**Background**
A company that runs deliveries in a university town wants a pilot fleet of sidewalk delivery robots: low, self-driving wheeled carriers that take parcels and food along pavements to the customer. The customer unloads alone, in the street. The company's small depot has hand tools and plain machines.

**Goals**
- Carry 20 kg, including a box of 450 × 400 × 180 mm, locked away until the customer is identified.
- Travel at walking pace, 6 km/h, and climb and hold on 10 degree ramps when full.
- Run 6 hours on a charge from the fleet's 36 V system, with a mean draw of 110 W.
- Turn round on a pavement 1.8 m wide.
- Drive off an 80 mm kerb fully laden without damage.
- Stop within 1 m from full speed on level ground when a bystander operates the emergency stop.
- With no power, staff must be able to open the cargo space, and one person must be able to roll the robot away.
- A worn wheel must be exchangeable at the depot with hand tools.

**Constraints**
- At most 1,100 mm long, 700 mm wide and 900 mm high with everything that sticks out, to fit lifts and doorways and let people see over it.
- At most 70 kg empty, for two people to lift into a van.
- Outdoor use in rain and spray, to IP55.
- 50 robots a year. A middle-priced product: reliability comes before the lowest price, but large tooling cannot be paid back.
- The maker is a small builder of special vehicles. It machines, cuts, forms and welds metal, and buys mouldings, castings, extrusions, printed parts, rubber, glass, electronics and finishes from ordinary suppliers.

**Design reasoning**

I budget 55 kg empty, but a first sum of the pieces comes nearer 64 kg. I therefore work the driving loads at 84 kg with the payload. On a 10 degree ramp that weight pulls back with 84 × 9.81 × sin 10° = 143 N.

**Turning round on a pavement**

The 1.8 m pavement decides the layout. Car-type steering on a 660 mm wheelbase, even at 35 degrees of lock, turns about a point 0.94 m from the centreline. With half the body's width added, the circle is at least 2.5 m across. Four driven wheels that skid round do fit, but they scrub: at a friction of 0.7, each motor needs about 12 N m just to turn on the spot, and there are four to pay for. Two driven wheels amidships would swing the least, but they need small casters at the front, where the kerbs are met.

So two 215 mm wheels at the front drive and steer by their difference in speed, and two bought 100 mm casters carry the tail. The robot turns about the middle of its front axle. The farthest tail corner is 814 mm away, so it sweeps a circle of 1.63 m. The price is a tail that swings out, which the rear sonars and camera must watch.

At 150 rpm a 215 mm tyre runs at 6.1 km/h. The ramp asks 143 × 0.1075 / 2 = 7.7 N m of each wheel, and rolling resistance adds nearly 1. A gearless outer-rotor hub motor gives 9 N m rated and 20 peak. A small geared motor would do the same work, but it takes room beside the bay and drags when a dead robot is pushed. Each motor has a spring-applied 10 N m brake. Together they hold 20 N m against the ramp's 15.4. A latching lever on each brake, reached over the tyre, frees the wheel.

**Wheels that meet kerbs**

Four wheels on a rigid frame would lift one on uneven slabs, and a lifted driven wheel loses the steering. Each motor therefore sits on a leading arm 120 mm long, milled from 6061, which swings on a common 20 mm shaft. A spring of 65 N/mm stands 56 mm from the pivot and gives 3.6 N m a degree. From ride height, peak drive torque pushes the arm up by about 6 degrees and full load by nearly one more, which leaves 2 of the 9 degrees before the bump buffer.

The buffer stands 98 mm from the pivot, close to the axle. There, 3 kN on it balances 2.45 kN at the axle; beside the spring it would need 5.2 kN for the same blow. I size it for a 100 mm drop. I estimate that this ends at 17 degrees with the spring's coils still apart. The axle has then risen 36 mm, and the tyre still clears its arch by about 7 mm.

The wheel's centre runs 76 mm outside the arm's, so the axle is the hardest-worked piece. I estimate up to 4.6 kN from a kerb at full speed. At the arm's face, 61 mm from the tyre's middle, that is 281 N m on a hollow, flatted section of about 394 mm³, or 710 MPa. That calls for 42CrMo4 tempered to 38 HRC. The inboard of the two 6203 bearings takes 56% of the load, 2.6 kN, below its static rating of about 4.7 kN. The motor's cable leaves through the hollow axle. Motor and brake plug into sealed sockets in the bay's front wall, so the wheel, motor and brake come off as one unit once they are unplugged under the cargo bay's hatch and the axle's cap is undone.

The base frame is S235 sheet, laser-cut, bent and welded: 2 mm for the walls, 3 mm for the caster beam and spring brackets. The same sheets form the electronics bay. The battery stands just behind the front axle, to load the driven wheels. A longer one wouldn't lift out through the hatch, so it takes its room in height: its shelf lies 8 mm above the bosses of the arms' shaft, and the pack, 145 mm high, ends 11 mm under the hatch. Small mild-steel parts weld straight in, and nothing needs a tool of its own.

**A bay that strangers open**

A lid in the roof would make the customer lift 20 kg over a 688 mm edge, and the lidar, satellite aerial and stop button would have to move with it or move elsewhere. I put the door in the right side, where the tub's lip is 344 mm above the ground. The tub's mouth is 518 × 214 mm, and the tub is about 480 mm deep inside. It is rotomoulded HDPE, because it must be seamless, hold spills and lift out for washing. It stands on a foam floor on the 3 mm hatch. Spread over the hatch's 346 mm span, 20 kg bends it with only about 12 MPa.

The door hangs on two torque hinges, and a sliding stay stops it at 100 degrees. A push-to-close latch releases it on command, and a key in the tail does so by cable when the battery is flat. The bolts that hold face, tail and left panel are reached only from inside the bay, so the locked door guards them too.

**Large panels at fifty a year**

Injection moulds for panels over 700 mm long would never pay back at this volume, and folded metal can't give the rounded corners. The skirts, side frames and side panels are thermoformed from 3 mm ASA, which stands sunlight. Forming asks for draft, 3 degrees here, and rounded edges. The roof curves one way only, so it is cut flat and bent hot; face, front strip and rear panel are flat laser cuts. Plastic grows: over the left panel's 520 mm between screws, 40 K adds about 2 mm. The 8 mm steel sleeves therefore sit in 10 mm holes. Small intricate pieces, such as the camera pods, sensor hood and eye bezels, are sintered in PA12. A bent and welded frame of 20 mm aluminium tube carries the upper panels.

A 36 V, 25 Ah pack feeds the drives through two contactors in series. Each channel of the roof's stop button drops out one contactor, applies one brake, and takes the torque off both controllers. One trunk cable climbs through the deck to the light board behind the face, which feeds the computer.

Assembly runs upwards: casters, electronics tray, drive units, battery, deck and side skirts, upper frame, right frame and door, roof, end skirts, left side, then face and tail. The hatch, foam floor and tub go in through the door. Later, the electronics bay is reached the same way, by lifting out tub and floor and unscrewing the hatch.

**What holds, and what is still open**

- Size: met. 931 mm long from the eyes' lenses to the charge socket, 616 mm wide over the camera pod and aerial mount, 789 mm high at the aerial's tip.
- Mass: met on paper, at 55 kg budgeted and about 64 kg by the sum of pieces. The sprung casters and door struts must stay within the 5.7 kg left. Weigh the first one.
- Payload and box: met, by the tub's sizes and the hatch's stress above. The latch locks them away, but how the customer is identified isn't in the model and has to be worked out.
- Speed: met, 6.1 km/h.
- Ramp: met for the brakes' hold, but not shown for the motors' torque, with only about 4% of their rating in hand on an estimated rolling resistance. The sprung casters and door struts use that 4% up if they add 3 kg. They must then be made lighter or the motors stronger, and a long climb must be tested for the motors' heat. Nose uphill, with the centre of mass an estimated 0.35 m up, the front tyres keep about 41% of the weight. Climbing and holding then both need a friction of 0.43, so neither works on ice, and the grip on smooth wet paving has to be tested. If it falls short, the tyres' rubber must change or more weight move forward. Whether the robots must run on icy ramps is still to be asked of the company.
- Six hours: met only until age and cold together take 26% of the pack, 900 Wh against 660. A 20 Ah pack would have 8% in hand, and fall short as soon as it was aged or cold. Worn to 80%, this one still holds 720 Wh, of which cold may take only 8%, so an old pack can fall short in frost. What age and cold take is to be had from the pack's maker, and sets when the depot must replace it. The 110 W itself isn't shown: computer, sensors, router, fan, contactors and brakes take 69 W on the move, which leaves 41 W for drives, lamps and losses. The mean over a real round, with its stops, has to be worked out.
- Turning: met, 1.63 m.
- Emergency stop: met on paper. The brakes slow 84 kg at 2.2 m/s², which takes 0.64 m, and 0.07 m passes while they close. This asks a friction of about 0.36 of the front tyres, so the test on wet paving must include it. Down a 10 degree ramp the same stop would take about 3 m. The computer must therefore read the slope from its inertial sensor and drive down such a ramp at 3 km/h at most, from which the robot stops in about 0.8 m. That control is still to be written.
- 80 mm kerb: missed on paper, and to be tested once changed. As the front wheels land, the frame's floor, 82 mm above the ground, clears the kerb's edge by only about 15 mm. A full squeeze of the suspension takes up to 36 mm, so the floor may strike. The casters then drop without springs, with an estimated 4 kN on each, four times the 100 kg that they are rated for. The tail needs sprung casters that bear this drop, and floor, arms and skirts must all clear the kerb with the springs squeezed. Travel and height have to be worked out, and the floor takes its share from the electronics bay.
- No power: met, by the brake levers and the key. With the brakes freed, the full robot takes a push of under 20 N on the level and about 160 N up a 10 degree ramp.
- Wheel exchange: to be tested. The cap's four screws sit close behind the front skirt, and access with a short key has to be tried.
- IP55: to be tested with the whole body assembled.
- Cost: not costed. Bought pieces, moulds and working hours have to be added up for 50 a year.

One more weakness can't stay: the open door is no handrail. Its edge is 0.67 m outside the line on which the robot tips, and the weight acts about 0.2 m inside it, so roughly 160 N pressed down there tips the empty robot at its budgeted 55 kg. The door must hang from its top edge on gas struts that yield to a light push, so that whoever leans on it only shuts it; the aerial then has to move off the door. The hinges, struts, latch and cables of such a door have to be worked out.

The model that follows doesn't show these changes yet:

- Door, casters, floor, arms and skirts: no release without them.

design.py (build123d, millimetres) builds the pieces and their assembly, and ends with product, the parts list, where each made piece names the folder of its shop programs. Its other words: bodies: what moves as one, the first standing still; joins: how the copies of a body hold; joints: a tree, each at 0 in the pose drawn; stops: copies that meet at the end of a range; loops: pins that close a linkage; rolls: how it runs on the floor; springs: their two ends; cables: drawn only; order: each copy with the way it comes from, and how far; show: about six seconds of the product at work; along: threaded on before the wire is fixed; carries: the load of its use; yearly: how many are made in a year; spec: the ratings, loads, sizes and flows of such a product; drives: what moves each axis; tools: tool points with their payload; harnesses: wires and cables with their ends, holds and runs, cut to length. Part 1 of 5:

FILE: design.py
"""Sidewalk delivery robot: two sprung hub motors, two casters and a cargo bay behind the right side panel.

X points forward, Y left and Z up, from the floor under the middle of the body.
Body panels and frame plates are drawn on the body's datum, all other pieces round their own.
"""

from functools import cache
from math import atan2, cos, degrees, hypot, radians, sin, sqrt, tan

from build123d import *


# ---- Upper body
WALL, SEAM, DRAFT, EDGE_R = 3, 0.5, 3, 6
NOSE, SIDE, ROOF, ROOF_HALF = 438, 281, 688, 220
PANEL_HALF, PANEL_LOW, PANEL_TOP, PANEL_R, PANEL_DEPTH = 358, 310, 608, 38, 8
BEVEL = NOSE - PANEL_HALF
BEVEL_ANGLE = degrees(atan2(SIDE - ROOF_HALF, BEVEL))
BROW_R = PANEL_R + BEVEL
BROW_X, BROW_Z = NOSE - BROW_R, ROOF - BROW_R
BROW_SWEEP, STRIP_TOP, FACE_TOP, FRAME_LOW, CREST_R = 88, 390, 573, 305, 5
PANEL_MID = (PANEL_LOW + PANEL_TOP) / 2
HINGE_HOLE, POD_WINDOW, POD_WINDOW_R, AERIAL_HOLE, AERIAL_HOLLOW = 7, (24, 33), 3.5, 10, 6
PANEL_HOLE, LIMITER_D, LIMITER_HEAD_D, LIMITER_HEAD = 10, 8, 15, 1  # the panels have 1 mm all round each sleeve to grow in the sun
CAMERA_BODY, CAMERA_BARREL, BARREL_LENGTH, CAMERA_LENGTH = 22, 15, 13, 30
JAMB, PANEL_GAP = 257, 2.5  # rebate behind the side panels
MOUTH_HALF, MOUTH_LOW, MOUTH_TOP, MOUTH_R = 280, 331, 587, 20
EYE_Y, EYE_Z, EYE_D, EYE_BORE, LENS_D = 149, 448, 97, 79, 44
LIGHT_LENGTH, LIGHT_WIDTH, LIGHT_PITCH, LIGHT_Z = 232, 10, 40, 439
LIGHT_SLOT, FLUTES, FLUTE_PITCH, FLUTE = (LIGHT_LENGTH + 1, LIGHT_WIDTH + 1), 35, 6.4, 0.3
POD_WIDTH, POD_HEIGHT, POD_DEPTH, POD_Z, POD_TILT = 40, 48, 22, 565, 30
AERIAL_X, AERIAL_Z, AERIAL_LEAN, AERIAL_LENGTH, MOUNT_D = -281, 548, 11, 245, 62
STOP_X, GNSS_X, GNSS_D, LIDAR_X = -8, 150, 128, 310
HOOD_LENGTH, HOOD_BACK, HOOD_NOSE, HOOD_HALF, HOOD_R, HOOD_LEAN = 283, 216, (434, 0, 675), 55, 44, 19
BAND_TOP, BAND_DROOP_X, BAND_DROOP_R = 712, 328, 165
CAP_TOP, CAP_DROOP_X, CAP_DROOP_R, CAP_EDGE_R, CAP_LIP = 727, 335, 135, 14, 1.5

# ---- Skirt
SKIRT_TOP, SHOULDER, SILL, SILL_R = 303, 276, 95, 45
SKIRT_END, SKIRT_SIDE, SKIRT_SPLIT, SKIRT_CORNER, FLARE = 453, 296, 216, 356, 17
CORNER_FLARE = 8
CORNER_ANGLE = degrees(atan2(SKIRT_SIDE - SKIRT_SPLIT, SKIRT_END - SKIRT_CORNER))
CHIN_R, CHIN_LOW, CHIN_EDGE, CHIN_HALF = 112, 84, 388, 204
ARCH_BACK, ARCH_FRONT, ARCH_TOP, ARCH_BACK_R, ARCH_FRONT_R = 211, 462, 260, 100, 55
SONAR_Y, SONAR_Z, SONAR_WINDOW, SONAR_WINDOW_R = 156, 230, (68, 27), 4
LINE_X, LINE_TOP, LINE_WIDTH, LINE_DEPTH = -301, 255, 3, 0.8
FLANK_RECESS, FLANK_RECESS_AT, FLANK_RECESS_R = (200, 32), (-166, 232), 6
LINE_WRAP = 57  # the groove ends where the cutter's reach does, just short of the underside

# ---- Running gear
TYRE_D, TYRE_WIDTH, TRACK, AXLE_X = 215, 55, 504, 332
AXLE_Z, TREAD_GROOVES = TYRE_D / 2, ((11, 106), (18, 104.3))
CASTER_D, CASTER_WIDTH, CASTER_X, CASTER_Y, TRAIL = 100, 32, -290, 110, 38
REFLECTOR, REFLECTOR_AT, REFLECTOR_ANGLE = (48, 14), 38, 30
DOME_D, DOME_TOP, DOME_R = 176, 42, 250
CASTER_HEIGHT, CASTER_PLATE, CASTER_HOLES = 130, (105, 85), (80, 60)  # EN 12532 top plate

# ---- Spring arms, from the pivot
ARM_LENGTH, ARM_WIDTH, ARM_Y, ARM_TOP, TAIL_TOP, ARM_RANGE = 120, 30, 176, 18, 30, (-5, 9)
PIVOT_X, PIVOT_Z, PIVOT_D, PIVOT_PLAY = AXLE_X - ARM_LENGTH, 122, 20, 0.04
ARM_DROP = PIVOT_Z - AXLE_Z
BUSH_D, BUSH_FLANGE, BUSH_DEPTH = 23, 1.5, 10  # ISO 3547 flanged bush 20 x 23 x 11.5
BOSS_D, BOSS_PILOT, BOSS_LENGTH = 36, 30, 56
BOSS_HOLE = BOSS_PILOT + 0.3
SHIM, END_PLAY = 1, 0.2  # the shim is chosen to suit the welded frame
SHAFT_HALF = ARM_Y + ARM_WIDTH / 2 + BUSH_FLANGE + END_PLAY + SHIM
CLAMP_HALF, CLAMP_GAP, CAP_THICK, CLAMP_SCREWS = 24, 0.5, 18, (7.5, 16)
# The bump buffer stands close to the axle. Laden, a drop of 100 mm squeezes it by 12 mm with 3 kN, and ends at 17 degrees.
SEAT_Z, REBOUND_X, BUMP_X, BUFFER_D, BUFFER_HEIGHT, BUFFER_R = 75, -48, 98, 25, 40, 5
GUSSET_X, GUSSET_HEIGHT, GUSSET_TIP = (16, 114), 92, 10
# 65 N/mm, or 3.6 N m a degree: peak drive torque under full load takes 7 of the 9 degrees to the buffer. The coils stay apart with the buffer squeezed.
SPRING_X, SPRING_D, SPRING_WIRE, SPRING_COILS, SPRING_FREE, SPRING_POCKET = 56, 26, 5, 10.5, 96.5, 5
SPRING_FOOT, SADDLE_HALF, SADDLE_FLARE = -13, 19, 12  # the spring stands in a saddle of the arm, long enough to bend as the arm swings
SPRING_TOP, SPRING_HOLE, SEAT_PLATE, SEAT_SCREW_X = SEAT_Z + 3, SPRING_D + 2, (60, 30, 4), 22
SPRING_LENGTH, SADDLE_Z = SPRING_TOP - SPRING_FOOT, SPRING_FOOT + SPRING_POCKET

# ---- Hub motor, with Z outward from the tyre's middle
RIM_D, RIM_HALF, FLANGE_D, HUB_HALF, HUB_BORE, HUB_SCREW_CIRCLE = 166, 21, 174, 25, 146, 156
BEARING_BORE, BEARING_D, BEARING_WIDTH, INNER_BEARING, OUTER_BEARING = 17, 40, 12, -23, 16  # 6203
BEARING_SEAT, JOURNAL_D = BEARING_D - 0.02, BEARING_BORE - 0.02  # N7 and f6: the outer rings turn, the inner rings slide on
PRELOAD_FACE = OUTER_BEARING - 0.7
AXLE_END = ARM_Y - ARM_WIDTH / 2 - TRACK / 2
AXLE_FLATS, AXLE_BORE, AXLE_SEAT, WIRE_SLOT, WIRE_SLOT_Z = 14, 8, 20, (11, 7), -4.5
PRESS_SEAT = AXLE_SEAT + 0.04  # s6: friction alone holds about 55 N m
AXLE_PLUG_D, AXLE_PLUG_LENGTH = 10, 8
KEY, KEY_LENGTH, KEY_Z, KEY_FLOOR, KEYWAY_TOP = 6, 12, 8.2, 6.5, 12.8  # DIN 6885
STATOR_D, STATOR_BORE, STACK, SLOTS, MAGNETS, AIR_GAP = 130.6, 90, 22, 24, 20, 0.7
SEAL_D, NECK_D, NECK_FLATS, NECK_START, NECK_END = 30, 28, 24, -33, -42
BRAKE_D, BRAKE_SCREW_CIRCLE, BRAKE_PLATE, BRAKE_LEAD = 96, 80, 4, (16, 31)
BRAKE_SEAL, BRAKE_FRONT, BRAKE_O_RING = (38, 48, 4), -28.5, (10, 2.7)  # DIN 3760 seal in the brake's mouth; radius and depth of the groove in its back
BRAKE_BACK = AXLE_END + ARM_WIDTH + BRAKE_PLATE
LEVER_Z, LEVER_LENGTH, LEVER_WIDTH, LEVER_SWING = BRAKE_BACK + 5, 124, 10, 30
ENCODER_R, ENCODER_SCREWS = 27, 6

# ---- Base frame
STEEL, HEAVY = 2, 3
EDGE_BREAK = 0.3  # chamfer on both sides of the cut edges that a hand meets under the skirt; the solids are left square
JIG_HOLE_X, JIG_HOLE_Z = (-385, -205, 290, 400), 145  # tooling holes in the side plates, outside the sealed bay and clear of the battery's shelf
FLOOR, CHASSIS_HALF, CHASSIS_END, LEDGE, DECK_LOW, DECK = 82, 154, 420, 198, 300, 303
BAY_BACK, BAY_FRONT, SHELF = -190, 170, 145  # the shelf clears the pivot bosses by 8 mm
CHEEK_Y, CHEEK_AHEAD, CHEEK_SNIPE = 109, 22, 6
CABLE_WAY_HALF, CABLE_WAY_TOP, CABLE_WAY_R, PAN_NOTCH = 30, 188, 10, (40, 30)  # the leads of motor and brake swing clear with either buffer squeezed
HATCH_BACK, HATCH_FRONT, HATCH_HALF, HATCH_TOP, BAY_FLANGE = -188, 281, 173, DECK + WALL, 20
HATCH_LAP, GRIP_X, GRIP_HEIGHT, HATCH_GASKET, BATTERY_GASKET, BATTERY_GAP, DECK_GASKET = (12, 21), (10, 90), 20, 4.5, 6, 4, 3
CHIN_ANGLE, CHIN_SCREW_Y, CHIN_STANDOFF, STAY_X, STAY_Y, BLOCK_REACH = 55, 100, 10, 120, 232, 32
BATTERY = (100, 218, 145)
BATTERY_X, BATTERY_SOCKET_Z = BAY_FRONT + STEEL + BATTERY_GAP + BATTERY[0] / 2, 235
MOUNT_HEIGHT, LIGHT_SHEET, GASKET = 15, 2, 1.5
FAN, FAN_DEPTH, FAN_BORE, FAN_PITCH, FILTER_DEPTH = 80, 25, 76, 71.5, 12  # the standard 80 mm fan
TRAY = FLOOR + STEEL + MOUNT_HEIGHT + LIGHT_SHEET

# ---- Upper frame and door
TUBE, TUBE_WALL, TUBE_HOLE, HOOP_X, HOOP_R, RAIL_Y, TIE_Z, ROOF_PAD = 20, 2, 6.8, 309, 80, 140, 557, 2
SLEEVE_HOLE, SEAL_WASHER, RAIL_WIDTH, BOW_X = 10.2, 0.8, 40, (-165, GNSS_X)
HOOP_Y, HOOP_TOP = JAMB - WALL - TUBE / 2, ROOF - WALL - ROOF_PAD - TUBE / 2
BULKHEAD_X, BULKHEAD_HALF, PILLAR, PILLAR_Y = HOOP_X + TUBE / 2 + LIGHT_SHEET, 214, 110, 195
CARRIER_X, BULKHEAD_BOLT_Y = BULKHEAD_X + PILLAR, 95
FRAME_SCREW_Z = (335, 440, 575)
HINGE_X, HINGE_Y, HINGE_Z, HINGE_HEIGHT, HINGE_SCREWS, DOOR_SWING = 346, -273.5, (368, 519), 40, 13, 100
STIFFENER, DOOR_INSIDE, DOOR_LINER_WALL, BOND_LINE, FOAM_TAPE, LEAF, HINGE_NECK = 5, 261.3, 2, 0.1, 1, 3.5, 13
STIFFENER_Y = WALL + FOAM_TAPE + STIFFENER - SIDE
STRIKER_X, STRIKER_Y, CLAW_Y, CLAW_SWING, STRIKER_SLOT = -335, -232, -220, 45, (14, 40)
DOOR_SEAL, RIB, RIB_HALF, RIB_Z = (9, 7), (12, 8), 270, (335, 589)
# A sliding stay under the door checks it: 150 N on the open door's edge pull it with 700 N, and bend the lower rib with 190 MPa at most.
CHECK_X, CHECK_Y, CHECK_LENGTH, CHECK_FEET_X = HINGE_X - 200, -265.5, 380, (-255, 72)
CHECK_WIDTH, CHECK_SHEET, CHECK_PIN, CHECK_PLAY, CHECK_LIFT, CHECK_FOOT, CHECK_BRACKET = 13, 2.5, 5, 0.2, 5, 4, 40
PANEL_BLOCK_X, PANEL_BLOCK_Z = 260, (350, 570)
LINER_WALL, LINER_LOW, KEY_HOLE, FINGER_HOLE = 20, 345, 16, 25
TUB, TUB_WALL, TUB_R, TUB_LIP, TUB_DRAFT = (554, 500, 250), 3, 22, 15, 1
TUB_RIBS, TUB_RIB_R, TUB_RIB_DEPTH = (-150, 0, 150), 20, 6
BOARD, POWER_BOARD, LIGHT_BOARD, CORNER_BOARD, EYE_BOARD_D, EYE_SCREW_CIRCLE = 1.6, (120, 140), (96, 140), (54, 244), 124, 114
MOTOR_CABLE, TRUNK_CABLE, SENSOR_CABLE, COAX_D = 6.8, 7, 3, 1.8
BOARD_LIFT, BOARD_MARGIN, BOARD_HOLE, BOARD_R, EYE_BOARD_DEPTH, LIGHT_HOUSING = 8, 5, 3.2, 3, 16, 9


# ================================================================ Sketch helpers

SLOPE = tan(radians(DRAFT))
BASE = (Align.CENTER, Align.CENTER, Align.MIN)
HANG = (Align.CENTER, Align.CENTER, Align.MAX)
UP, DOWN, AHEAD, ASTERN, LEFT, RIGHT = (0, 0, 1), (0, 0, -1), (1, 0, 0), (-1, 0, 0), (0, 1, 0), (0, -1, 0)
FLIP, ABOUT = Rot(X=180), Rot(Z=180)
BOTH_WAYS = [Location(), ABOUT]
SIDES = (-1, 1)
CLEARANCE = {3: 3.4, 4: 4.5, 5: 5.5, 6: 6.6, 8: 9}
PITCH = {3: 0.5, 4: 0.7, 5: 0.8, 6: 1, 8: 1.25, 16: 1.5, 22: 1}
TAP_DRILL, TAP_RUNOUT = {4: 3.3, 6: 5, 8: 6.8}, 3
SINK_D = {3: 6.9, 4: 9.1, 5: 11.3}
CLINCH = {4: (5.4, 7.9, 2), 5: (6.4, 8.7, 2), 6: (8.7, 11, 4)}  # hole, body, height
STANDOFF_D = {3: 4.2, 5: 7.1}
RIVET_NUT_D, GLAND_HOLE, GROMMET_HOLE, BUTTON_HOLE, PILOT, SOCKET_MOUTH = 7, 16.3, 20, 22.3, 2.3, 13


def corners(points):
    """Each corner (u, v) or (u, v, radius) of a closed outline, with the ways to its two neighbours."""
    spots = [Vector(*p[:2]) for p in points]
    for k, spot in enumerate(spots):
        back, ahead = spots[k - 1] - spot, spots[(k + 1) % len(spots)] - spot
        yield spot, back.normalized(), ahead.normalized(), points[k][2] if len(points[k]) > 2 else 0


def outline(points, plane=Plane.XY):
    """A sketch through corners; a third number rounds that corner."""
    runs = []
    for spot, back, ahead, radius in corners(points):
        half = radians(back.get_angle(ahead)) / 2
        reach = radius / tan(half)
        crest = spot + (back + ahead).normalized() * (radius / sin(half) - radius) if radius else None
        runs.append((spot + back * reach, crest, spot + ahead * reach))
    with BuildSketch(plane) as sketch:
        with BuildLine():
            for k, (start, crest, end) in enumerate(runs):
                if (start - runs[k - 1][2]).length > 1e-6:
                    Line(runs[k - 1][2], start)
                if crest is not None:
                    ThreePointArc(start, crest, end)
        make_face()
    return sketch.sketch


def inset(points, depth):
    """The anticlockwise outline moved inward by depth."""
    moved = []
    for spot, back, ahead, radius in corners(points):
        turn = ahead.cross(back).Z
        spot += (back + ahead) * depth / turn
        moved.append((spot.X, spot.Y, radius and radius - (depth if turn > 0 else -depth)))
    return moved


def frame(u0, v0, u1, v1, radius=0):
    return [(u0, v0, radius), (u1, v0, radius), (u1, v1, radius), (u0, v1, radius)]


def both_halves(points):
    """The whole outline from its half at +u."""
    return [*points, *[(-p[0], *p[1:]) for p in reversed(points)]]


def at_x(x):
    return Plane.YZ.offset(x)


def at_y(y):
    return Plane.XZ.offset(-y)


def at_z(z):
    return Plane.XY.offset(z)


def prism(points, at, start, end, mode=Mode.ADD):
    """Extrudes an outline between two planes of one family."""
    way = at(end).origin - at(start).origin
    return extrude(outline(points, at(start)), way.length, dir=way.normalized(), mode=mode)


def bent(points, thickness, at, start, end):
    """A strip bent along an open line; the metal lies to its left, and inside radii are one thickness."""
    spots = [Vector(*p) for p in points]
    ways = [(b - a).normalized() for a, b in zip(spots, spots[1:])]
    near, far = [], []
    for spot, before, after in zip(spots, ways[:1] + ways, ways + ways[-1:]):
        turn = before.cross(after).Z
        radii = (0, 0) if abs(turn) < 1e-6 else (2 * thickness, thickness) if turn > 0 else (thickness, 2 * thickness)
        other = spot + Vector(0, 0, 1).cross(before + after) * thickness / (1 + before.dot(after))
        near.append((spot.X, spot.Y, radii[0]))
        far.append((other.X, other.Y, radii[1]))
    return prism(near + far[::-1], at, start, end)


def block(x0, x1, y0, y1, z0, z1, radius=0, mode=Mode.ADD):
    return prism(frame(x0, y0, x1, y1, radius), at_z, z0, z1, mode)


def rod(diameter, z0, z1, places=(Location(),), mode=Mode.ADD):
    with Locations(*[place * Pos(Z=(z0 + z1) / 2) for place in places]):
        Cylinder(diameter / 2, abs(z1 - z0), mode=mode)


def hexagon(flats, z0, z1, mode=Mode.ADD):
    return prism([polar(flats / sqrt(3), 60 * k) for k in range(6)], at_z, z0, z1, mode)


def polar(radius, angle):
    return radius * cos(radians(angle)), radius * sin(radians(angle))


def turned(points, mode=Mode.ADD):
    """Revolves a half section of (radius, z) corners about Z."""
    return revolve(outline(points, Plane.XZ), Axis.Z, mode=mode)


def facing(point, way, across=None):
    """A place whose Z points the given way."""
    across = across or ((0, 1, 0) if abs(way[0]) > 0.01 and not way[1] else (1, 0, 0) if not way[0] else (0, 0, 1))
    return Location(Plane(point, x_dir=across, z_dir=way))


def drill(places, diameter, depth):
    """Holes that reach depth to each side of their places."""
    with Locations(*places):
        Cylinder(diameter / 2, 2 * depth, mode=Mode.SUBTRACT)


def countersink(places, size, depth):
    """Clearance holes for ISO 10642 screws whose heads lie flush at the places."""
    drill(places, CLEARANCE[size], depth)
    with Locations(*places):
        Cone(0, SINK_D[size] / 2, SINK_D[size] / 2, align=HANG, mode=Mode.SUBTRACT)


def grid(us, vs, z=0):
    return [Pos(u, v, z) for u in us for v in vs]


def circle(diameter, count, z=0, first=0):
    return [Rot(Z=first + 360 * k / count) * Pos(diameter / 2, 0, z) for k in range(count)]


def each(parents, children):
    return [parent * child for parent in parents for child in children]


def lifted(places, height):
    return each(places, [Pos(Z=height)])


def behind(places, depth):
    """The places on the far face of a wall, turned to look out of it."""
    return each(places, [Pos(Z=-depth) * FLIP])


def creases(part, least):
    """Edges at which two faces meet at more than the least angle."""
    sides = {}
    for face in part.faces():
        for edge in face.edges():
            sides.setdefault(edge, []).append(face.normal_at(edge @ 0.5))
    return ShapeList(edge for edge, ways in sides.items() if ways[0].get_angle(ways[-1]) > least)


def mirrored(part):
    with BuildPart() as other:
        add(part)
        mirror(about=Plane.XZ, mode=Mode.REPLACE)
    return other.part


# ================================================================ Stations that several pieces share

ARMS = [Pos(PIVOT_X, side * ARM_Y, PIVOT_Z) for side in SIDES]
MOTORS = [facing((AXLE_X, side * TRACK / 2, AXLE_Z), (0, side, 0), (-side, 0, 0)) for side in SIDES]
CASTERS = [Pos(CASTER_X, side * CASTER_Y, CASTER_HEIGHT) for side in SIDES]
CASTER_PATTERN = grid(*[(-pitch / 2, pitch / 2) for pitch in CASTER_HOLES])
CAP_PATTERN = [facing((0, a * CLAMP_SCREWS[0], b * CLAMP_SCREWS[1]), AHEAD) for a in SIDES for b in SIDES]
BUFFERS = grid((REBOUND_X, BUMP_X), [0], SEAT_Z)
SPRING_SEAT, SEAT_SCREWS = Pos(SPRING_X, 0, SPRING_TOP), grid((-SEAT_SCREW_X, SEAT_SCREW_X), [0])
SEAT_BOLTS = each(each(ARMS, [SPRING_SEAT]), SEAT_SCREWS)
HUB_SCREWS = each(circle(HUB_SCREW_CIRCLE, 6, -HUB_HALF), [FLIP])
BRAKE_SCREWS = each(circle(BRAKE_SCREW_CIRCLE, 3, BRAKE_BACK - BRAKE_PLATE, 30), [FLIP])
BRAKE_OUTLETS = grid((BRAKE_LEAD[0], -BRAKE_LEAD[0]), [BRAKE_LEAD[1]], BRAKE_BACK)
HEAD_SCREWS = grid([-ENCODER_R], (-ENCODER_SCREWS, ENCODER_SCREWS), 7)
REFLECTOR_SEAT = Pos(Z=DOME_TOP - DOME_R) * Rot(Y=degrees(REFLECTOR_AT / DOME_R)) * Pos(Z=DOME_R - 1.4)

CHIN = Pos(SKIRT_END - CHIN_R, 0, CHIN_LOW + CHIN_R) * Rot(Y=90 + CHIN_ANGLE) * Pos(Z=CHIN_R)
CHIN_SCREWS = each([CHIN], grid([0], (-CHIN_SCREW_Y, CHIN_SCREW_Y)))
CHIN_SEAT = CHIN * Pos(Z=STEEL - CHIN_STANDOFF - WALL)
STAYS = each(BOTH_WAYS, grid((-STAY_X, STAY_X), [0]))
STAY_SCREW = Pos(0, -STAY_Y, SILL - SLOPE * (SKIRT_SIDE - SILL_R - STAY_Y)) * Rot(X=180 - DRAFT)
SIDE_BLOCKS = each(BOTH_WAYS, grid((-285, -95, 95, 285), [BLOCK_REACH - SKIRT_SIDE], DECK_LOW))
END_BLOCKS = each(each(BOTH_WAYS, grid([SKIRT_END - BLOCK_REACH], (-85, 85), DECK_LOW)), [Rot(Z=90)])
SONAR_HOLDERS = [facing((SKIRT_END - WALL, side * SONAR_Y, SONAR_Z), AHEAD, (0, -side, 0)) for side in SIDES]
SONAR_SEAT = Pos(X=18)
KEY_SWITCH, CHARGE_SOCKET = (facing((-SKIRT_END, y, SONAR_Z), ASTERN) for y in (50, -50))

SILL_BOLTS = grid((-HOOP_X, HOOP_X), (-180, 180), DECK + TUBE)
DECK_BOLTS = grid((-395, 395), (-176, 176), DECK)
HATCH_SCREWS = grid((-170, -5, 160), (-184, 184), HATCH_TOP) + grid((BAY_BACK + 12, BAY_FRONT - 10), [0], HATCH_TOP) + grid([270], (-184, 184), HATCH_TOP)
TRAY_SCREWS = grid((-166, 128), (-132, 132), TRAY)
CONTROLLERS = grid([40], (-92, 92), TRAY)
CONTACTORS = [Pos(45, 0, TRAY), Pos(-10, 0, TRAY) * ABOUT]
FUSE_BLOCK, CONVERTER, PRECHARGE, CHARGE_GUARD = Pos(108, 0, TRAY), Pos(-100, 80, TRAY), Pos(75.5, 0, TRAY), Pos(126, -88, TRAY)
POWER_BOARD_AT = Pos(-98, -50, TRAY + BOARD_LIFT)
BATTERY_AT = Pos(BATTERY_X, 0, SHELF + STEEL)
EARS = {"Motor controller": grid((-62, 62), [0]), "Contactor": grid([0], (-34, 34)), "Fuse block": grid([0], (-44, 44)),
        "Converter": grid((-44, 44), [0]), "Battery": grid((-30, 30), (-119, 119)), "Computer": grid((-78, 78), (-38, 38)),
        "Router": grid((-42, 42), [0]), "Speaker": grid([0], (-33, 33)), "Lock case": grid([0], (-15, 15)),
        "Precharge resistor": grid([0], (-20, 20)), "Charge guard": grid([0], (-31, 31))}
EAR = 3
TRUNK_GLAND = facing((BAY_FRONT, 134, 272), ASTERN)
MOTOR_SOCKETS, BRAKE_SOCKETS = ([facing((BAY_FRONT + STEEL, side * 137, z), AHEAD) for side in SIDES] for z in (200, 238))
REAR_GLANDS = [facing((BAY_BACK, y, SONAR_Z), ASTERN) for y in (50, 100, -50, -100, -10)]  # key, left sonar, charge, right sonar, stop
VENT = facing((BAY_BACK, 20, 265), ASTERN)
DECK_GLANDS = [Pos(x, y, DECK) for x, y in ((-345, -68), (362, 66), (394, 66), (392, 135))]  # stop, right and left sonar, trunk
GLANDS, TRUNK_GLANDS = REAR_GLANDS + DECK_GLANDS[:3], [TRUNK_GLAND, DECK_GLANDS[3]]
WALL_FITTINGS = GLANDS + TRUNK_GLANDS + [VENT] + BRAKE_SOCKETS
FILTERS, FAN_SCREWS = each(BOTH_WAYS, [Pos(378, 0, DECK)]), grid(*[(-FAN_PITCH / 2, FAN_PITCH / 2)] * 2)
SPEAKER = Pos(378, -135, DECK) * Rot(Z=90)

PILLARS = [facing((BULKHEAD_X, y, z), AHEAD) for z in (DECK + TUBE / 2, TIE_Z) for y in (-PILLAR_Y, PILLAR_Y)]
BULKHEAD_BOLTS = [facing((BULKHEAD_X, y, z), AHEAD) for z in (DECK + TUBE / 2, TIE_Z) for y in (-BULKHEAD_BOLT_Y, BULKHEAD_BOLT_Y)]
FRAME_SCREWS = [facing((x, side * JAMB, z), (0, side, 0)) for side in SIDES for x in (HOOP_X, -HOOP_X) for z in FRAME_SCREW_Z]
ROOF_STUDS = [Pos(x, y, ROOF - WALL) for y in (-RAIL_Y, RAIL_Y) for x in (-260, 40, 260)]
PANEL_BLOCKS = [facing((x, JAMB, z), RIGHT) for x in (-PANEL_BLOCK_X, PANEL_BLOCK_X) for z in PANEL_BLOCK_Z]
COMPUTER, ROUTER = facing((BULKHEAD_X, -5, 450), AHEAD), facing((BULKHEAD_X, -150, 440), AHEAD)
LIGHT_BOARD_AT = facing((BULKHEAD_X + BOARD_LIFT, 145, 450), AHEAD)
LOCK = facing((-BULKHEAD_X, -195, PANEL_MID), ASTERN)
HINGES = [Pos(HINGE_X, HINGE_Y, z) for z in HINGE_Z]
HINGE_BOLTS = [facing((HOOP_X - HINGE_X, TUBE / 2 - HOOP_Y - HINGE_Y, side * HINGE_SCREWS), LEFT) for side in SIDES]
LEAF_SCREWS = [facing((-20, STIFFENER_Y + LEAF - HINGE_Y, side * (HINGE_HEIGHT / 2 + 7)), LEFT) for side in SIDES]
JAMB_GROMMETS = [facing((338, side * (JAMB - WALL), 472), (0, -side, 0), UP) for side in SIDES]
OVERRIDE_LOCK = facing((-NOSE, -100, PANEL_MID), ASTERN)
CLAW = Pos(STRIKER_X, CLAW_Y, PANEL_MID)
STRIKER = facing((STRIKER_X, STIFFENER_Y, PANEL_MID), LEFT)
STRIKER_SCREWS = grid([0], (-26, 26), LEAF)
CHECK_PIVOT = Pos(CHECK_X, CHECK_Y, DECK + CHECK_LIFT + CHECK_SHEET + CHECK_PLAY)
CHECK_FEET = grid(CHECK_FEET_X, [CHECK_Y], DECK)
CHECK_SCREWS = [facing((CHECK_X + side * 12, STIFFENER_Y + LEAF, 323), LEFT) for side in SIDES]

EYES = [facing((NOSE, side * EYE_Y, EYE_Z), AHEAD) for side in SIDES]
EYE_SCREWS = circle(EYE_SCREW_CIRCLE, 3, first=90)
DEPTH_CAMERA = facing((CARRIER_X, 0, 525), AHEAD)
DEPTH_SCREWS = grid((-52, 52), [0], WALL)
FRONT_LIGHTS = [Pos(NOSE - BEVEL / 2, side * (SIDE + ROOF_HALF) / 2, LIGHT_Z) * Rot(Z=side * (90 - BEVEL_ANGLE)) * facing((0, 0, 0), AHEAD) for side in SIDES]
CORNER_LIGHTS = [FRONT_LIGHTS[0], ABOUT * FRONT_LIGHTS[1] * ABOUT, FRONT_LIGHTS[1] * ABOUT, ABOUT * FRONT_LIGHTS[0]]  # right front and rear, left front and rear
LIGHT_STRIPS = grid((-LIGHT_PITCH / 2, LIGHT_PITCH / 2), [0])
LIGHT_SCREWS = grid([0], (-110, -22, 22, 110))
PODS = [facing((0, -SIDE, POD_Z), RIGHT), facing((0, SIDE, POD_Z), LEFT, ASTERN), facing((-NOSE, 0, 510), ASTERN, RIGHT)]
POD_SCREWS, POD_HOLE = grid((-16.5, 16.5), [6]), Pos(Y=2.5)
POD_LENS = Pos(0, 2, POD_DEPTH) * Rot(X=POD_TILT) * Pos(Y=-11.5)
AERIAL_MOUNT = facing((AERIAL_X, -SIDE, AERIAL_Z), RIGHT) * Rot(Z=AERIAL_LEAN)
AERIAL_SCREWS, AERIAL_SEAT, AERIAL_LEAD = grid((-13, 13), [0]), Pos(Z=10) * Rot(X=-90), Pos(Y=-10)
HOOD = Pos(HOOD_NOSE) * Rot(Y=HOOD_LEAN)
NOSE_LENS = HOOD * facing((0, 0, -14), AHEAD)
HOOD_SCREWS = grid((232, 288), (-45, 45), ROOF)
HOOD_HOLE, LIDAR_PLATE_Z = Pos(245, 0, ROOF), 703
LIDAR = Pos(LIDAR_X, 0, LIDAR_PLATE_Z + LIGHT_SHEET)
LIDAR_SCREWS, LIDAR_SEAL = grid([0], (-16, 16)), Pos(LIDAR_X, 0, CAP_TOP - WALL)
DOOR_BORES, PANEL_BORES = [(0, 3, COAX_D), (0, -3, COAX_D)], [(0, 0, COAX_D)]
ROOF_BORES = [(0, 5, COAX_D), (0, 0, SENSOR_CABLE), (0, -5, SENSOR_CABLE)]

TIE_MOUNT = (19, 5)
TIE_MOUNTS = {name: (host, facing(point, way, along)) for name, host, point, way, along in (
    ("key front", "Left plate", (40, CHASSIS_HALF, 215), RIGHT, AHEAD), ("key back", "Left plate", (-60, CHASSIS_HALF, 215), RIGHT, AHEAD),
    ("trunk back", "Left plate", (60, CHASSIS_HALF, 272), RIGHT, AHEAD), ("trunk front", "Left plate", (265, CHASSIS_HALF, 265), RIGHT, AHEAD),
    ("charge back", "Right plate", (-60, -CHASSIS_HALF, 215), LEFT, AHEAD), ("charge front", "Right plate", (30, -CHASSIS_HALF, 215), LEFT, AHEAD),
    ("right brake", "Right plate", (60, -CHASSIS_HALF, 244), LEFT, AHEAD), ("left brake", "Left plate", (60, CHASSIS_HALF, 244), RIGHT, AHEAD),
    ("right brake back", "Right plate", (-40, -CHASSIS_HALF, 244), LEFT, AHEAD), ("left brake back", "Left plate", (-20, CHASSIS_HALF, 244), RIGHT, AHEAD),
    ("BMS front", "Right plate", (70, -CHASSIS_HALF, 272), LEFT, AHEAD), ("BMS back", "Right plate", (10, -CHASSIS_HALF, 272), LEFT, AHEAD),
    ("corner left", "Front bulkhead", (BULKHEAD_X, 70, 350), AHEAD, LEFT), ("corner right", "Front bulkhead", (BULKHEAD_X, -120, 350), AHEAD, LEFT),
    ("rear camera", "Rear hoop", (-HOOP_X, -145, HOOP_TOP - TUBE / 2), DOWN, AHEAD), ("rear camera front", "Front hoop", (HOOP_X, -145, HOOP_TOP - TUBE / 2), DOWN, AHEAD),
    ("door leaf", "Door skin", (262, WALL - SIDE, 422), LEFT, AHEAD),
    ("GNSS", "Front hoop", (HOOP_X, -70, HOOP_TOP - TUBE / 2), DOWN, AHEAD), ("nose", "Front hoop", (HOOP_X, -15, HOOP_TOP - TUBE / 2), DOWN, AHEAD),
    ("lidar", "Front hoop", (HOOP_X, 15, HOOP_TOP - TUBE / 2), DOWN, AHEAD), ("stop", "Rear bulkhead", (-BULKHEAD_X, 0, 490), ASTERN, UP),
    ("latch left", "Rear bulkhead", (-BULKHEAD_X, 160, 555), ASTERN, UP), ("latch middle", "Rear bulkhead", (-BULKHEAD_X, 50, 532), ASTERN, LEFT),
    ("latch right", "Rear bulkhead", (-BULKHEAD_X, -60, 532), ASTERN, LEFT),
    ("latch front", "Front bulkhead", (BULKHEAD_X, 170, 556), AHEAD, UP), ("left camera", "Front bulkhead", (BULKHEAD_X, 115, 538), AHEAD, LEFT),
    *[(f"{name} low", "Front bulkhead", (BULKHEAD_X, y, TIE_Z - 1), AHEAD, UP) for name, y in (("GNSS", -125), ("rear camera", -65), ("nose", -20), ("lidar", 20))],
    ("stop low", "Rear bulkhead", (-BULKHEAD_X, 0, 410), ASTERN, UP), ("door", "Front bulkhead", (BULKHEAD_X, -195, 525), AHEAD, LEFT))}


def board_holes(size):
    return grid(*[(BOARD_MARGIN - length / 2, length / 2 - BOARD_MARGIN) for length in size])


def chin_point(along):
    """A point (x, z) on the sloping nose of the base frame."""
    spot = (CHIN_SEAT * Pos(X=along)).position
    return spot.X, spot.Z


KEEL = chin_point((chin_point(0)[1] - FLOOR) / cos(radians(CHIN_ANGLE)))


# ================================================================ Skirt: thermoformed ASA
# A "form" is a panel's outer body, or the body that lies a depth under it.


@cache
def side_skirt_form(depth):
    root, over = 12 - SKIRT_SPLIT, 14
    lean = FLARE / (SKIRT_TOP - SHOULDER)
    corner_lean = CORNER_FLARE / sin(radians(CORNER_ANGLE)) / (SKIRT_TOP - SHOULDER)
    section = [(root, SILL - SLOPE * (SKIRT_SIDE - SILL_R + root)), (root, SKIRT_TOP + over + 4), (FLARE + over * lean - SKIRT_SIDE, SKIRT_TOP + over),
               (-SKIRT_SIDE, SHOULDER, 12), (-SKIRT_SIDE, SILL + SLOPE * SILL_R, SILL_R)]
    arch = [(ARCH_BACK, 0), (ARCH_FRONT, 0), (ARCH_FRONT, ARCH_TOP, ARCH_FRONT_R), (ARCH_BACK, ARCH_TOP, ARCH_BACK_R)]

    def elevation(y):
        x = SKIRT_END + depth - depth / sin(radians(CORNER_ANGLE)) + (y + SKIRT_SPLIT) / tan(radians(CORNER_ANGLE))
        top = x - 60 * corner_lean
        return outline(inset([(-x, CHIN_LOW, CHIN_R - depth / 4), (x, CHIN_LOW), (x, SHOULDER), (top, SHOULDER + 60), (-top, SHOULDER + 60), (-x, SHOULDER)], depth), at_y(y))

    ends = (root + 2, -SKIRT_SIDE - 2)
    with BuildPart() as form:
        prism(inset(section, depth), at_x, -500, 500)
        loft([elevation(y) for y in ends], ruled=True, mode=Mode.INTERSECT)
        loft([outline(inset(arch, SLOPE * (y + SKIRT_SIDE) - depth), at_y(y)) for y in ends], ruled=True, mode=Mode.SUBTRACT)
        split(bisect_by=at_y(6 - SKIRT_SPLIT))
        fillet([edge for edge in creases(form.part, 60) if edge.center().Y < -SKIRT_SPLIT and edge.center().Z < SHOULDER], EDGE_R - depth)
    return form.part


SILL_CENTRE = Vector(LINE_X, SILL_R - SKIRT_SIDE, SILL + SILL_R / cos(radians(DRAFT)))


def style_line():
    """The groove near the tail, which runs down the side and round the sill."""
    floor = SILL_R - LINE_DEPTH
    with BuildPart() as groove:
        with BuildSketch(at_y(SILL_CENTRE.Y - polar(floor, LINE_WRAP)[0])):
            with Locations((LINE_X, LINE_TOP / 2)):
                SlotCenterToCenter(LINE_TOP, LINE_WIDTH, rotation=90)
        extrude(amount=SILL_R, dir=RIGHT)
        low = SILL_CENTRE.Z - floor
        prism([(0, low), (0, SKIRT_TOP), (LINE_DEPTH - SKIRT_SIDE, SKIRT_TOP), (LINE_DEPTH - SKIRT_SIDE, low, floor)], at_x, -500, 0, Mode.SUBTRACT)
    return groove.part


def flank_recess():
    with BuildSketch(at_y(-SKIRT_SIDE)) as recess:
        with Locations(FLANK_RECESS_AT):
            RectangleRounded(*FLANK_RECESS, FLANK_RECESS_R)
    return recess.sketch


@cache
def make_right_skirt():
    with BuildPart() as skirt:
        add(side_skirt_form(0))
        add(side_skirt_form(WALL), mode=Mode.SUBTRACT)
        block(-500, 500, -400, -SKIRT_SPLIT - SEAM, 0, SKIRT_TOP, mode=Mode.INTERSECT)
        add(style_line(), mode=Mode.SUBTRACT)
        extrude(flank_recess(), LINE_DEPTH, both=True, mode=Mode.SUBTRACT)
        drill(each(STAYS[:2], [STAY_SCREW]), PANEL_HOLE, 5)
    return skirt.part


def make_left_skirt():
    return mirrored(make_right_skirt())


@cache
def end_skirt_form(depth, arched):
    """The nose; arched, it narrows between the front wheels."""
    root, over = CHIN_EDGE - 8, 14
    lean = FLARE / (SKIRT_TOP - SHOULDER)
    section = [(300, CHIN_LOW), (SKIRT_END, CHIN_LOW, CHIN_R), (SKIRT_END, SHOULDER, 12), (SKIRT_END - FLARE - over * lean, SKIRT_TOP + over), (300, SKIRT_TOP + over + 8)]
    wide = SKIRT_SPLIT + 18
    front = both_halves([(CHIN_HALF, 40), (CHIN_HALF, 210, 40), (wide, 248, 20), (wide, 360)] if arched else [(wide, 40), (wide, 360)])
    with BuildPart() as form:
        prism(inset(section, depth), at_y, -300, 300)
        loft([outline(inset(front, depth - SLOPE * (SKIRT_END - x)), at_x(x)) for x in (root, SKIRT_END + 2)], ruled=True, mode=Mode.INTERSECT)
        fillet([edge for edge in creases(form.part, 70) if edge.center().X > CHIN_EDGE and edge.center().Z < SKIRT_TOP], EDGE_R - depth)
    return form.part


def end_skirt(arched):
    with BuildPart() as skirt:
        add(end_skirt_form(0, arched))
        add(end_skirt_form(WALL, arched), mode=Mode.SUBTRACT)
        block(CHIN_EDGE, 500, SEAM - SKIRT_SPLIT, SKIRT_SPLIT - SEAM, 0, SKIRT_TOP, mode=Mode.INTERSECT)
        with BuildSketch(*SONAR_HOLDERS):
            RectangleRounded(*SONAR_WINDOW, SONAR_WINDOW_R)
        extrude(amount=5, both=True, mode=Mode.SUBTRACT)
        drill(CHIN_SCREWS, PANEL_HOLE, 5)
    return skirt.part


def make_front_skirt():
    return end_skirt(True)


def make_rear_skirt():
    with BuildPart() as skirt:
        add(end_skirt(False))
        drill([ABOUT * KEY_SWITCH, ABOUT * CHARGE_SOCKET], BUTTON_HOLE, 5)
    return skirt.part


CORNER_WIDTH = hypot(SKIRT_END - SKIRT_CORNER, SKIRT_SIDE - SKIRT_SPLIT)
CORNER_PLATES = [Pos((SKIRT_END + SKIRT_CORNER) / 2, side * (SKIRT_SIDE + SKIRT_SPLIT) / 2, SHOULDER) * Rot(Z=side * (90 - CORNER_ANGLE))
                 * Rot(Y=-degrees(atan2(CORNER_FLARE, SKIRT_TOP - SHOULDER))) * facing((0, 0, 0), AHEAD) for side in SIDES]


def make_corner_plate():
    """The glossy scuff plate on each corner."""
    with BuildPart() as plate:
        prism(both_halves([(CORNER_WIDTH / 2 - 5, 1.5, 1), (CORNER_WIDTH / 2 - 21, 27, 1)]), at_z, 0, 1)
    return plate.part


def make_skirt_block():
    """Bonded under the skirt's shoulder; a screw draws it up to the deck."""
    inner = WALL - BLOCK_REACH
    lean = FLARE / (SKIRT_TOP - SHOULDER)
    top = WALL * hypot(1, lean) + (DECK_LOW - SHOULDER) * lean - BLOCK_REACH
    with BuildPart() as piece:
        prism([(inner, -36), (inner + 6, -36), (8, -14), (8, 0), (top, 0), (inner, (inner - top) / lean, 12)], at_x, -12, 12)
        rod(6, 0, -12, mode=Mode.SUBTRACT)
    return piece.part


def make_sonar_holder():
    length, height = SONAR_WINDOW
    with BuildPart() as holder:
        block(-length / 2 - 6, length / 2 + 6, -height / 2 - 7, height / 2 + 7, -2.5, 0, 4)
        rod(22, 0, -12, [SONAR_SEAT])
        drill([SONAR_SEAT], 16.3, 13)
    return holder.part


# ================================================================ Upper body panels


def panel_outline(grow=0, low=PANEL_LOW, low_radius=8):
    return inset(both_halves([(PANEL_HALF, low, low_radius), (PANEL_HALF, PANEL_TOP, PANEL_R)]), -grow)


MOUTH = frame(-MOUTH_HALF, MOUTH_LOW, MOUTH_HALF, MOUTH_TOP, MOUTH_R)
JAMB_SLOT = frame(STRIKER_X - STRIKER_SLOT[0] / 2, PANEL_MID - STRIKER_SLOT[1] / 2, STRIKER_X + STRIKER_SLOT[0] / 2, PANEL_MID + STRIKER_SLOT[1] / 2, 4)


@cache
def side_frame_form(depth):
    """A bevel that arches round the rebate for the side panel."""
    rise = BEVEL / (SIDE - ROOF_HALF)
    under = depth / sin(radians(BEVEL_ANGLE))
    with BuildPart() as form:
        loft([outline(panel_outline((SIDE - y) * rise - under, 200, PANEL_R), at_y(-y)) for y in (ROOF_HALF - 5, SIDE + 4)], ruled=True)
        loft([outline(panel_outline(PANEL_GAP + depth + SLOPE * (y - JAMB - 10), 200, PANEL_R), at_y(-y)) for y in (JAMB - depth, SIDE + 6)], ruled=True, mode=Mode.SUBTRACT)
        fillet(creases(form.part, 30).group_by(Axis.Y)[0], CREST_R - 0.9 * depth)
        fillet(creases(form.part, 30).group_by(Axis.Y)[0], 1 + depth)
        split(bisect_by=at_z(FRAME_LOW - 10))
    return form.part


@cache
def arched_frame():
    with BuildPart() as piece:
        add(side_frame_form(0))
        add(side_frame_form(WALL), mode=Mode.SUBTRACT)
        block(-500, 500, -400, -ROOF_HALF - SEAM, FRAME_LOW, 800, mode=Mode.INTERSECT)
        drill(JAMB_GROMMETS, GROMMET_HOLE, 4)
        with BuildSketch(*each(CORNER_LIGHTS[:2], LIGHT_STRIPS)):
            SlotOverall(*LIGHT_SLOT, rotation=90)
        extrude(amount=4, both=True, mode=Mode.SUBTRACT)
        drill(FRAME_SCREWS, PANEL_HOLE, 4)
    return piece.part


def make_right_frame():
    with BuildPart() as piece:
        add(arched_frame())
        for window in (MOUTH, JAMB_SLOT):
            prism(window, at_y, -JAMB - 1, WALL + 1 - JAMB, Mode.SUBTRACT)
        drill(HOOP_BOLTS, HINGE_HOLE, TUBE + 4)
    return piece.part


def make_left_frame():
    with BuildPart() as piece:
        add(mirrored(arched_frame()))
        drill(PANEL_BLOCKS, PANEL_HOLE, 4)
    return piece.part


@cache
def side_panel_form(depth):
    with BuildPart() as form:
        loft([outline(panel_outline(SLOPE * (SIDE - PANEL_DEPTH - y) - depth), at_y(-y)) for y in (SIDE - PANEL_DEPTH - 6, SIDE - depth)], ruled=True)
        fillet(form.faces().sort_by(Axis.Y)[0].edges(), EDGE_R - depth)
    return form.part


def pod_window(pod):
    with BuildSketch(pod * POD_HOLE) as window:
        RectangleRounded(*POD_WINDOW, POD_WINDOW_R)
    return window.sketch


def pod_holes(pod):
    extrude(pod_window(pod), 4, both=True, mode=Mode.SUBTRACT)
    drill(each([pod], POD_SCREWS), CLEARANCE[3], 4)


@cache
def side_panel():
    with BuildPart() as panel:
        add(side_panel_form(0))
        add(side_panel_form(WALL), mode=Mode.SUBTRACT)
        split(bisect_by=at_y(PANEL_DEPTH - SIDE))
        pod_holes(PODS[0])
    return panel.part


def make_door_skin():
    with BuildPart() as skin:
        add(side_panel())
        drill([AERIAL_MOUNT * AERIAL_LEAD], AERIAL_HOLE, 4)
        drill(each([AERIAL_MOUNT], AERIAL_SCREWS), CLEARANCE[3], 4)
    return skin.part


def make_left_panel():
    return mirrored(side_panel())


def make_panel_block():
    depth = SIDE - WALL - JAMB
    with BuildPart() as piece:
        turned([(0, -depth), (12, -depth), (12, 3 - depth), (8, 7 - depth), (8, 0), (3, 0), (3, -12), (0, -12)])
    return piece.part


def make_roof():
    section = both_halves([(NOSE, BROW_Z - 20), (NOSE, ROOF, BROW_R)])
    reach, rise = polar(2 * BROW_R, 90 - BROW_SWEEP)
    with BuildPart() as roof:
        prism(section, at_y, SEAM - ROOF_HALF, ROOF_HALF - SEAM)
        prism(inset(section, WALL), at_y, -SIDE, SIDE, Mode.SUBTRACT)
        prism(both_halves([(BROW_X + reach, 0), (BROW_X + reach, BROW_Z + rise), (BROW_X, BROW_Z)]), at_y, -SIDE, SIDE, Mode.SUBTRACT)
        drill([Pos(STOP_X, 0, ROOF)], BUTTON_HOLE, 4)
        drill([Pos(GNSS_X, 0, ROOF)], GLAND_HOLE, 4)
        drill([HOOD_HOLE], GROMMET_HOLE, 4)
        drill(HOOD_SCREWS, CLEARANCE[3], 4)
    return roof.part


ARCH = both_halves([(NOSE, 0), (NOSE, ROOF, BROW_R)])


def make_seam_gasket():
    """Sponge rubber between a side frame and the face or the tail."""
    with BuildPart() as gasket:
        block(CARRIER_X, NOSE - 0.5, -GASKET / 2, GASKET / 2, DECK + DECK_GASKET, FACE_TOP)
    return gasket.part


def make_roof_bead():
    """Bonds and seals the roof to a side frame from brow to brow."""
    with BuildPart() as bead:
        prism(inset(ARCH, 0.5), at_y, -SEAM, SEAM)
        prism(inset(ARCH, WALL), at_y, -SEAM, 8)
        prism(inset(ARCH, 7), at_y, -SEAM, 8, Mode.SUBTRACT)
        split(bisect_by=at_z(FACE_TOP + 2 * SEAM))
    return bead.part


def make_seam_strip():
    """Sponge rubber in the level seams of face and tail."""
    with BuildPart() as gasket:
        block(-WALL - 0.5, -0.5, 1 - ROOF_HALF, ROOF_HALF - 1, -GASKET / 2, GASKET / 2)
    return gasket.part


def end_panel(low, top, way=1):
    prism(frame(SEAM - ROOF_HALF, low, ROOF_HALF - SEAM, top, 1), at_x, way * (NOSE - WALL), way * NOSE)


def make_face_window():
    with BuildPart() as face:
        end_panel(STRIP_TOP + SEAM, FACE_TOP)
        drill(EYES, EYE_D + 1.5, 4)
    return face.part


def make_front_strip():
    with BuildPart() as strip:
        end_panel(PANEL_LOW, STRIP_TOP - SEAM)
    return strip.part


def make_rear_panel():
    with BuildPart() as panel:
        end_panel(PANEL_LOW, FACE_TOP, -1)
        pod_holes(PODS[2])
        drill([OVERRIDE_LOCK], BUTTON_HOLE, 4)
    return panel.part


# ================================================================ Sensor hood, eyes, lights and pods


def droop(top, start, radius):
    """A side outline that runs level to start, then curves down over the brow."""
    return [(100, 500), (start + radius, 500), (start + radius, top, radius), (100, top)]


def hood_body(side_outline, depth, edge_radius=0):
    with BuildPart() as body:
        prism(inset(frame(-HOOD_LENGTH, -HOOD_HALF, 0, HOOD_HALF, HOOD_R), depth), Plane(HOOD).offset, -110, 70)
        prism(side_outline, at_y, -SIDE, SIDE, Mode.INTERSECT)
        if edge_radius:
            fillet([edge for edge in creases(body.part, 30) if Plane(HOOD).to_local_coords(edge.center()).Z > -100], edge_radius)
    return body.part


BAND = droop(BAND_TOP, BAND_DROOP_X, BAND_DROOP_R)

def camera_seat(lens):
    """The bore that a camera's lens barrel is bonded into from behind, and the room for its body."""
    rod(CAMERA_BARREL + 0.3, -1.5, -BARREL_LENGTH, [lens], Mode.SUBTRACT)
    drill([lens], 11.3, 3)
    with Locations(lens * Pos(Z=0.3 - BARREL_LENGTH)):
        Box(CAMERA_BODY + 0.6, CAMERA_BODY + 0.6, CAMERA_LENGTH, align=HANG, mode=Mode.SUBTRACT)


def make_sensor_housing():
    with BuildPart() as housing:
        add(hood_body([(max(p[0], HOOD_BACK), *p[1:]) for p in BAND], 0))
        add(hood_body(frame(HOOD_BACK + WALL, 400, 600, 800), WALL), mode=Mode.SUBTRACT)
        rod(CAMERA_BARREL + 5, -2, -BARREL_LENGTH, [NOSE_LENS])
        with Locations(*HOOD_SCREWS):
            Box(10, 16, LIDAR_PLATE_Z - ROOF, align=BASE)
        prism(droop(ROOF, BROW_X, BROW_R), at_y, -SIDE, SIDE, Mode.SUBTRACT)
        camera_seat(NOSE_LENS)
        drill(HOOD_SCREWS, 3.6, 20)
    return housing.part


def make_sensor_cap():
    crown = droop(CAP_TOP, CAP_DROOP_X, CAP_DROOP_R)
    foot = LIDAR_PLATE_Z + LIGHT_SHEET - ROOF
    with BuildPart() as cap:
        add(hood_body(crown, -CAP_LIP, CAP_EDGE_R))
        add(hood_body(inset(crown, WALL), WALL - CAP_LIP, CAP_EDGE_R - WALL), mode=Mode.SUBTRACT)
        add(hood_body(inset(crown, 1), 1 - CAP_LIP, CAP_EDGE_R - 1) & Box(WALL, 2 * SIDE, 2 * CAP_TOP, mode=Mode.PRIVATE).moved(Pos(X=HOOD_BACK + WALL / 2)))
        prism(inset(BAND, -SEAM), at_y, -SIDE, SIDE, Mode.SUBTRACT)
        rod(9, foot, CAP_TOP - ROOF - 2, HOOD_SCREWS)
        rod(4, foot, foot + 9, HOOD_SCREWS, Mode.SUBTRACT)
        rod(54, -3, 2, [LIDAR_SEAL])
        drill([LIDAR], 44.6, 30)
        drill([LIDAR_SEAL], 47.2, 1.3)  # groove for a 2 mm O-ring
    return cap.part


def make_hood_bead():
    """A gasket that is formed in place on the housing's rim."""
    with BuildPart() as bead:
        add(hood_body([(max(p[0], HOOD_BACK), *p[1:]) for p in inset(BAND, -SEAM)], 0))
        add(hood_body(frame(HOOD_BACK + WALL, 400, 600, 800), WALL), mode=Mode.SUBTRACT)
        prism(BAND, at_y, -SIDE, SIDE, Mode.SUBTRACT)
    return bead.part


def make_lidar_plate():
    with BuildPart() as plate:
        prism([(224, -51, 3), (335, -51, 12), (335, 51, 12), (224, 51, 3), (224, 34, 3), (282, 34, 6), (282, -34, 6), (224, -34, 3)], at_z, LIDAR_PLATE_Z, LIDAR_PLATE_Z + LIGHT_SHEET)
        drill(HOOD_SCREWS + each([LIDAR], LIDAR_SCREWS), CLEARANCE[3], 20)
    return plate.part


def make_camera_pod():
    half = POD_HEIGHT / 2
    with BuildPart() as pod:
        prism([(half, BOND_LINE), (half, POD_DEPTH, 17), (2, POD_DEPTH, 5), (-half, POD_DEPTH - (half + 2) * tan(radians(POD_TILT)), 5), (-half, BOND_LINE)], at_x, -POD_WIDTH / 2, POD_WIDTH / 2)
        fillet([edge for edge in creases(pod.part, 30) if edge.center().Z > 1], 3)
        camera_seat(POD_LENS)
        drill(POD_SCREWS, PILOT, 9)
    return pod.part


def make_aerial_mount():
    """The lead leaves the hollow end of the aerial's shank, and is threaded ahead of it, past the shoulder and into the door."""
    with BuildPart() as mount:
        turned([(0, BOND_LINE), (18, BOND_LINE), (18, 18), (MOUNT_D / 2, 18, 4), (MOUNT_D / 2, 32, 8), (0, 32)])
        rod(13.3, 0, 40, [AERIAL_SEAT], Mode.SUBTRACT)
        rod(AERIAL_HOLE - 1, AERIAL_LEAD.position.Y, 0, [AERIAL_SEAT], Mode.SUBTRACT)
        rod(AERIAL_HOLE, 0, 15, [AERIAL_LEAD], Mode.SUBTRACT)
        drill(AERIAL_SCREWS, PILOT, 9)
    return mount.part


EYE_RING_OUT = [(EYE_D / 2 - 1, 1), (EYE_D / 2, 0), (EYE_D / 2, CARRIER_X - NOSE), (52, CARRIER_X - NOSE), (52, -10)]
EYE_RING_IN = [(EYE_BORE / 2 + 0.5, 1), (EYE_BORE / 2, 0.5), (EYE_BORE / 2, -2), (36, -2), (36, -10)]


def make_eye_ring():
    with BuildPart() as ring:
        turned(EYE_RING_OUT + EYE_RING_IN[::-1])
    return ring.part


def make_eye_bezel():
    """The dark iris, with the barrel that holds the headlamp lens."""
    seat = LENS_D / 2 + 0.4
    with BuildPart() as bezel:
        turned([(EYE_BORE / 2 - 0.3, -2), (EYE_BORE / 2 - 0.3, 0.5), (seat + 2, 0.5, 2), (seat + 1.5, 11), (seat, 11), (seat, 8), (20, 8), (20, -13), (22, -13), (22, -2)])
    return bezel.part


def lens_blank():
    with BuildPart() as lens:
        with BuildSketch(at_z(-WALL)):
            SlotOverall(LIGHT_LENGTH, LIGHT_WIDTH, rotation=90)
        extrude(amount=WALL)
    return lens.part


def make_corner_lens():
    """Fine flutes break its light into a row of cells."""
    with BuildPart() as lens:
        add(lens_blank())
        with GridLocations(0, FLUTE_PITCH, 1, FLUTES):
            Box(LIGHT_WIDTH, FLUTE, 2 * FLUTE, mode=Mode.SUBTRACT)
    return lens.part
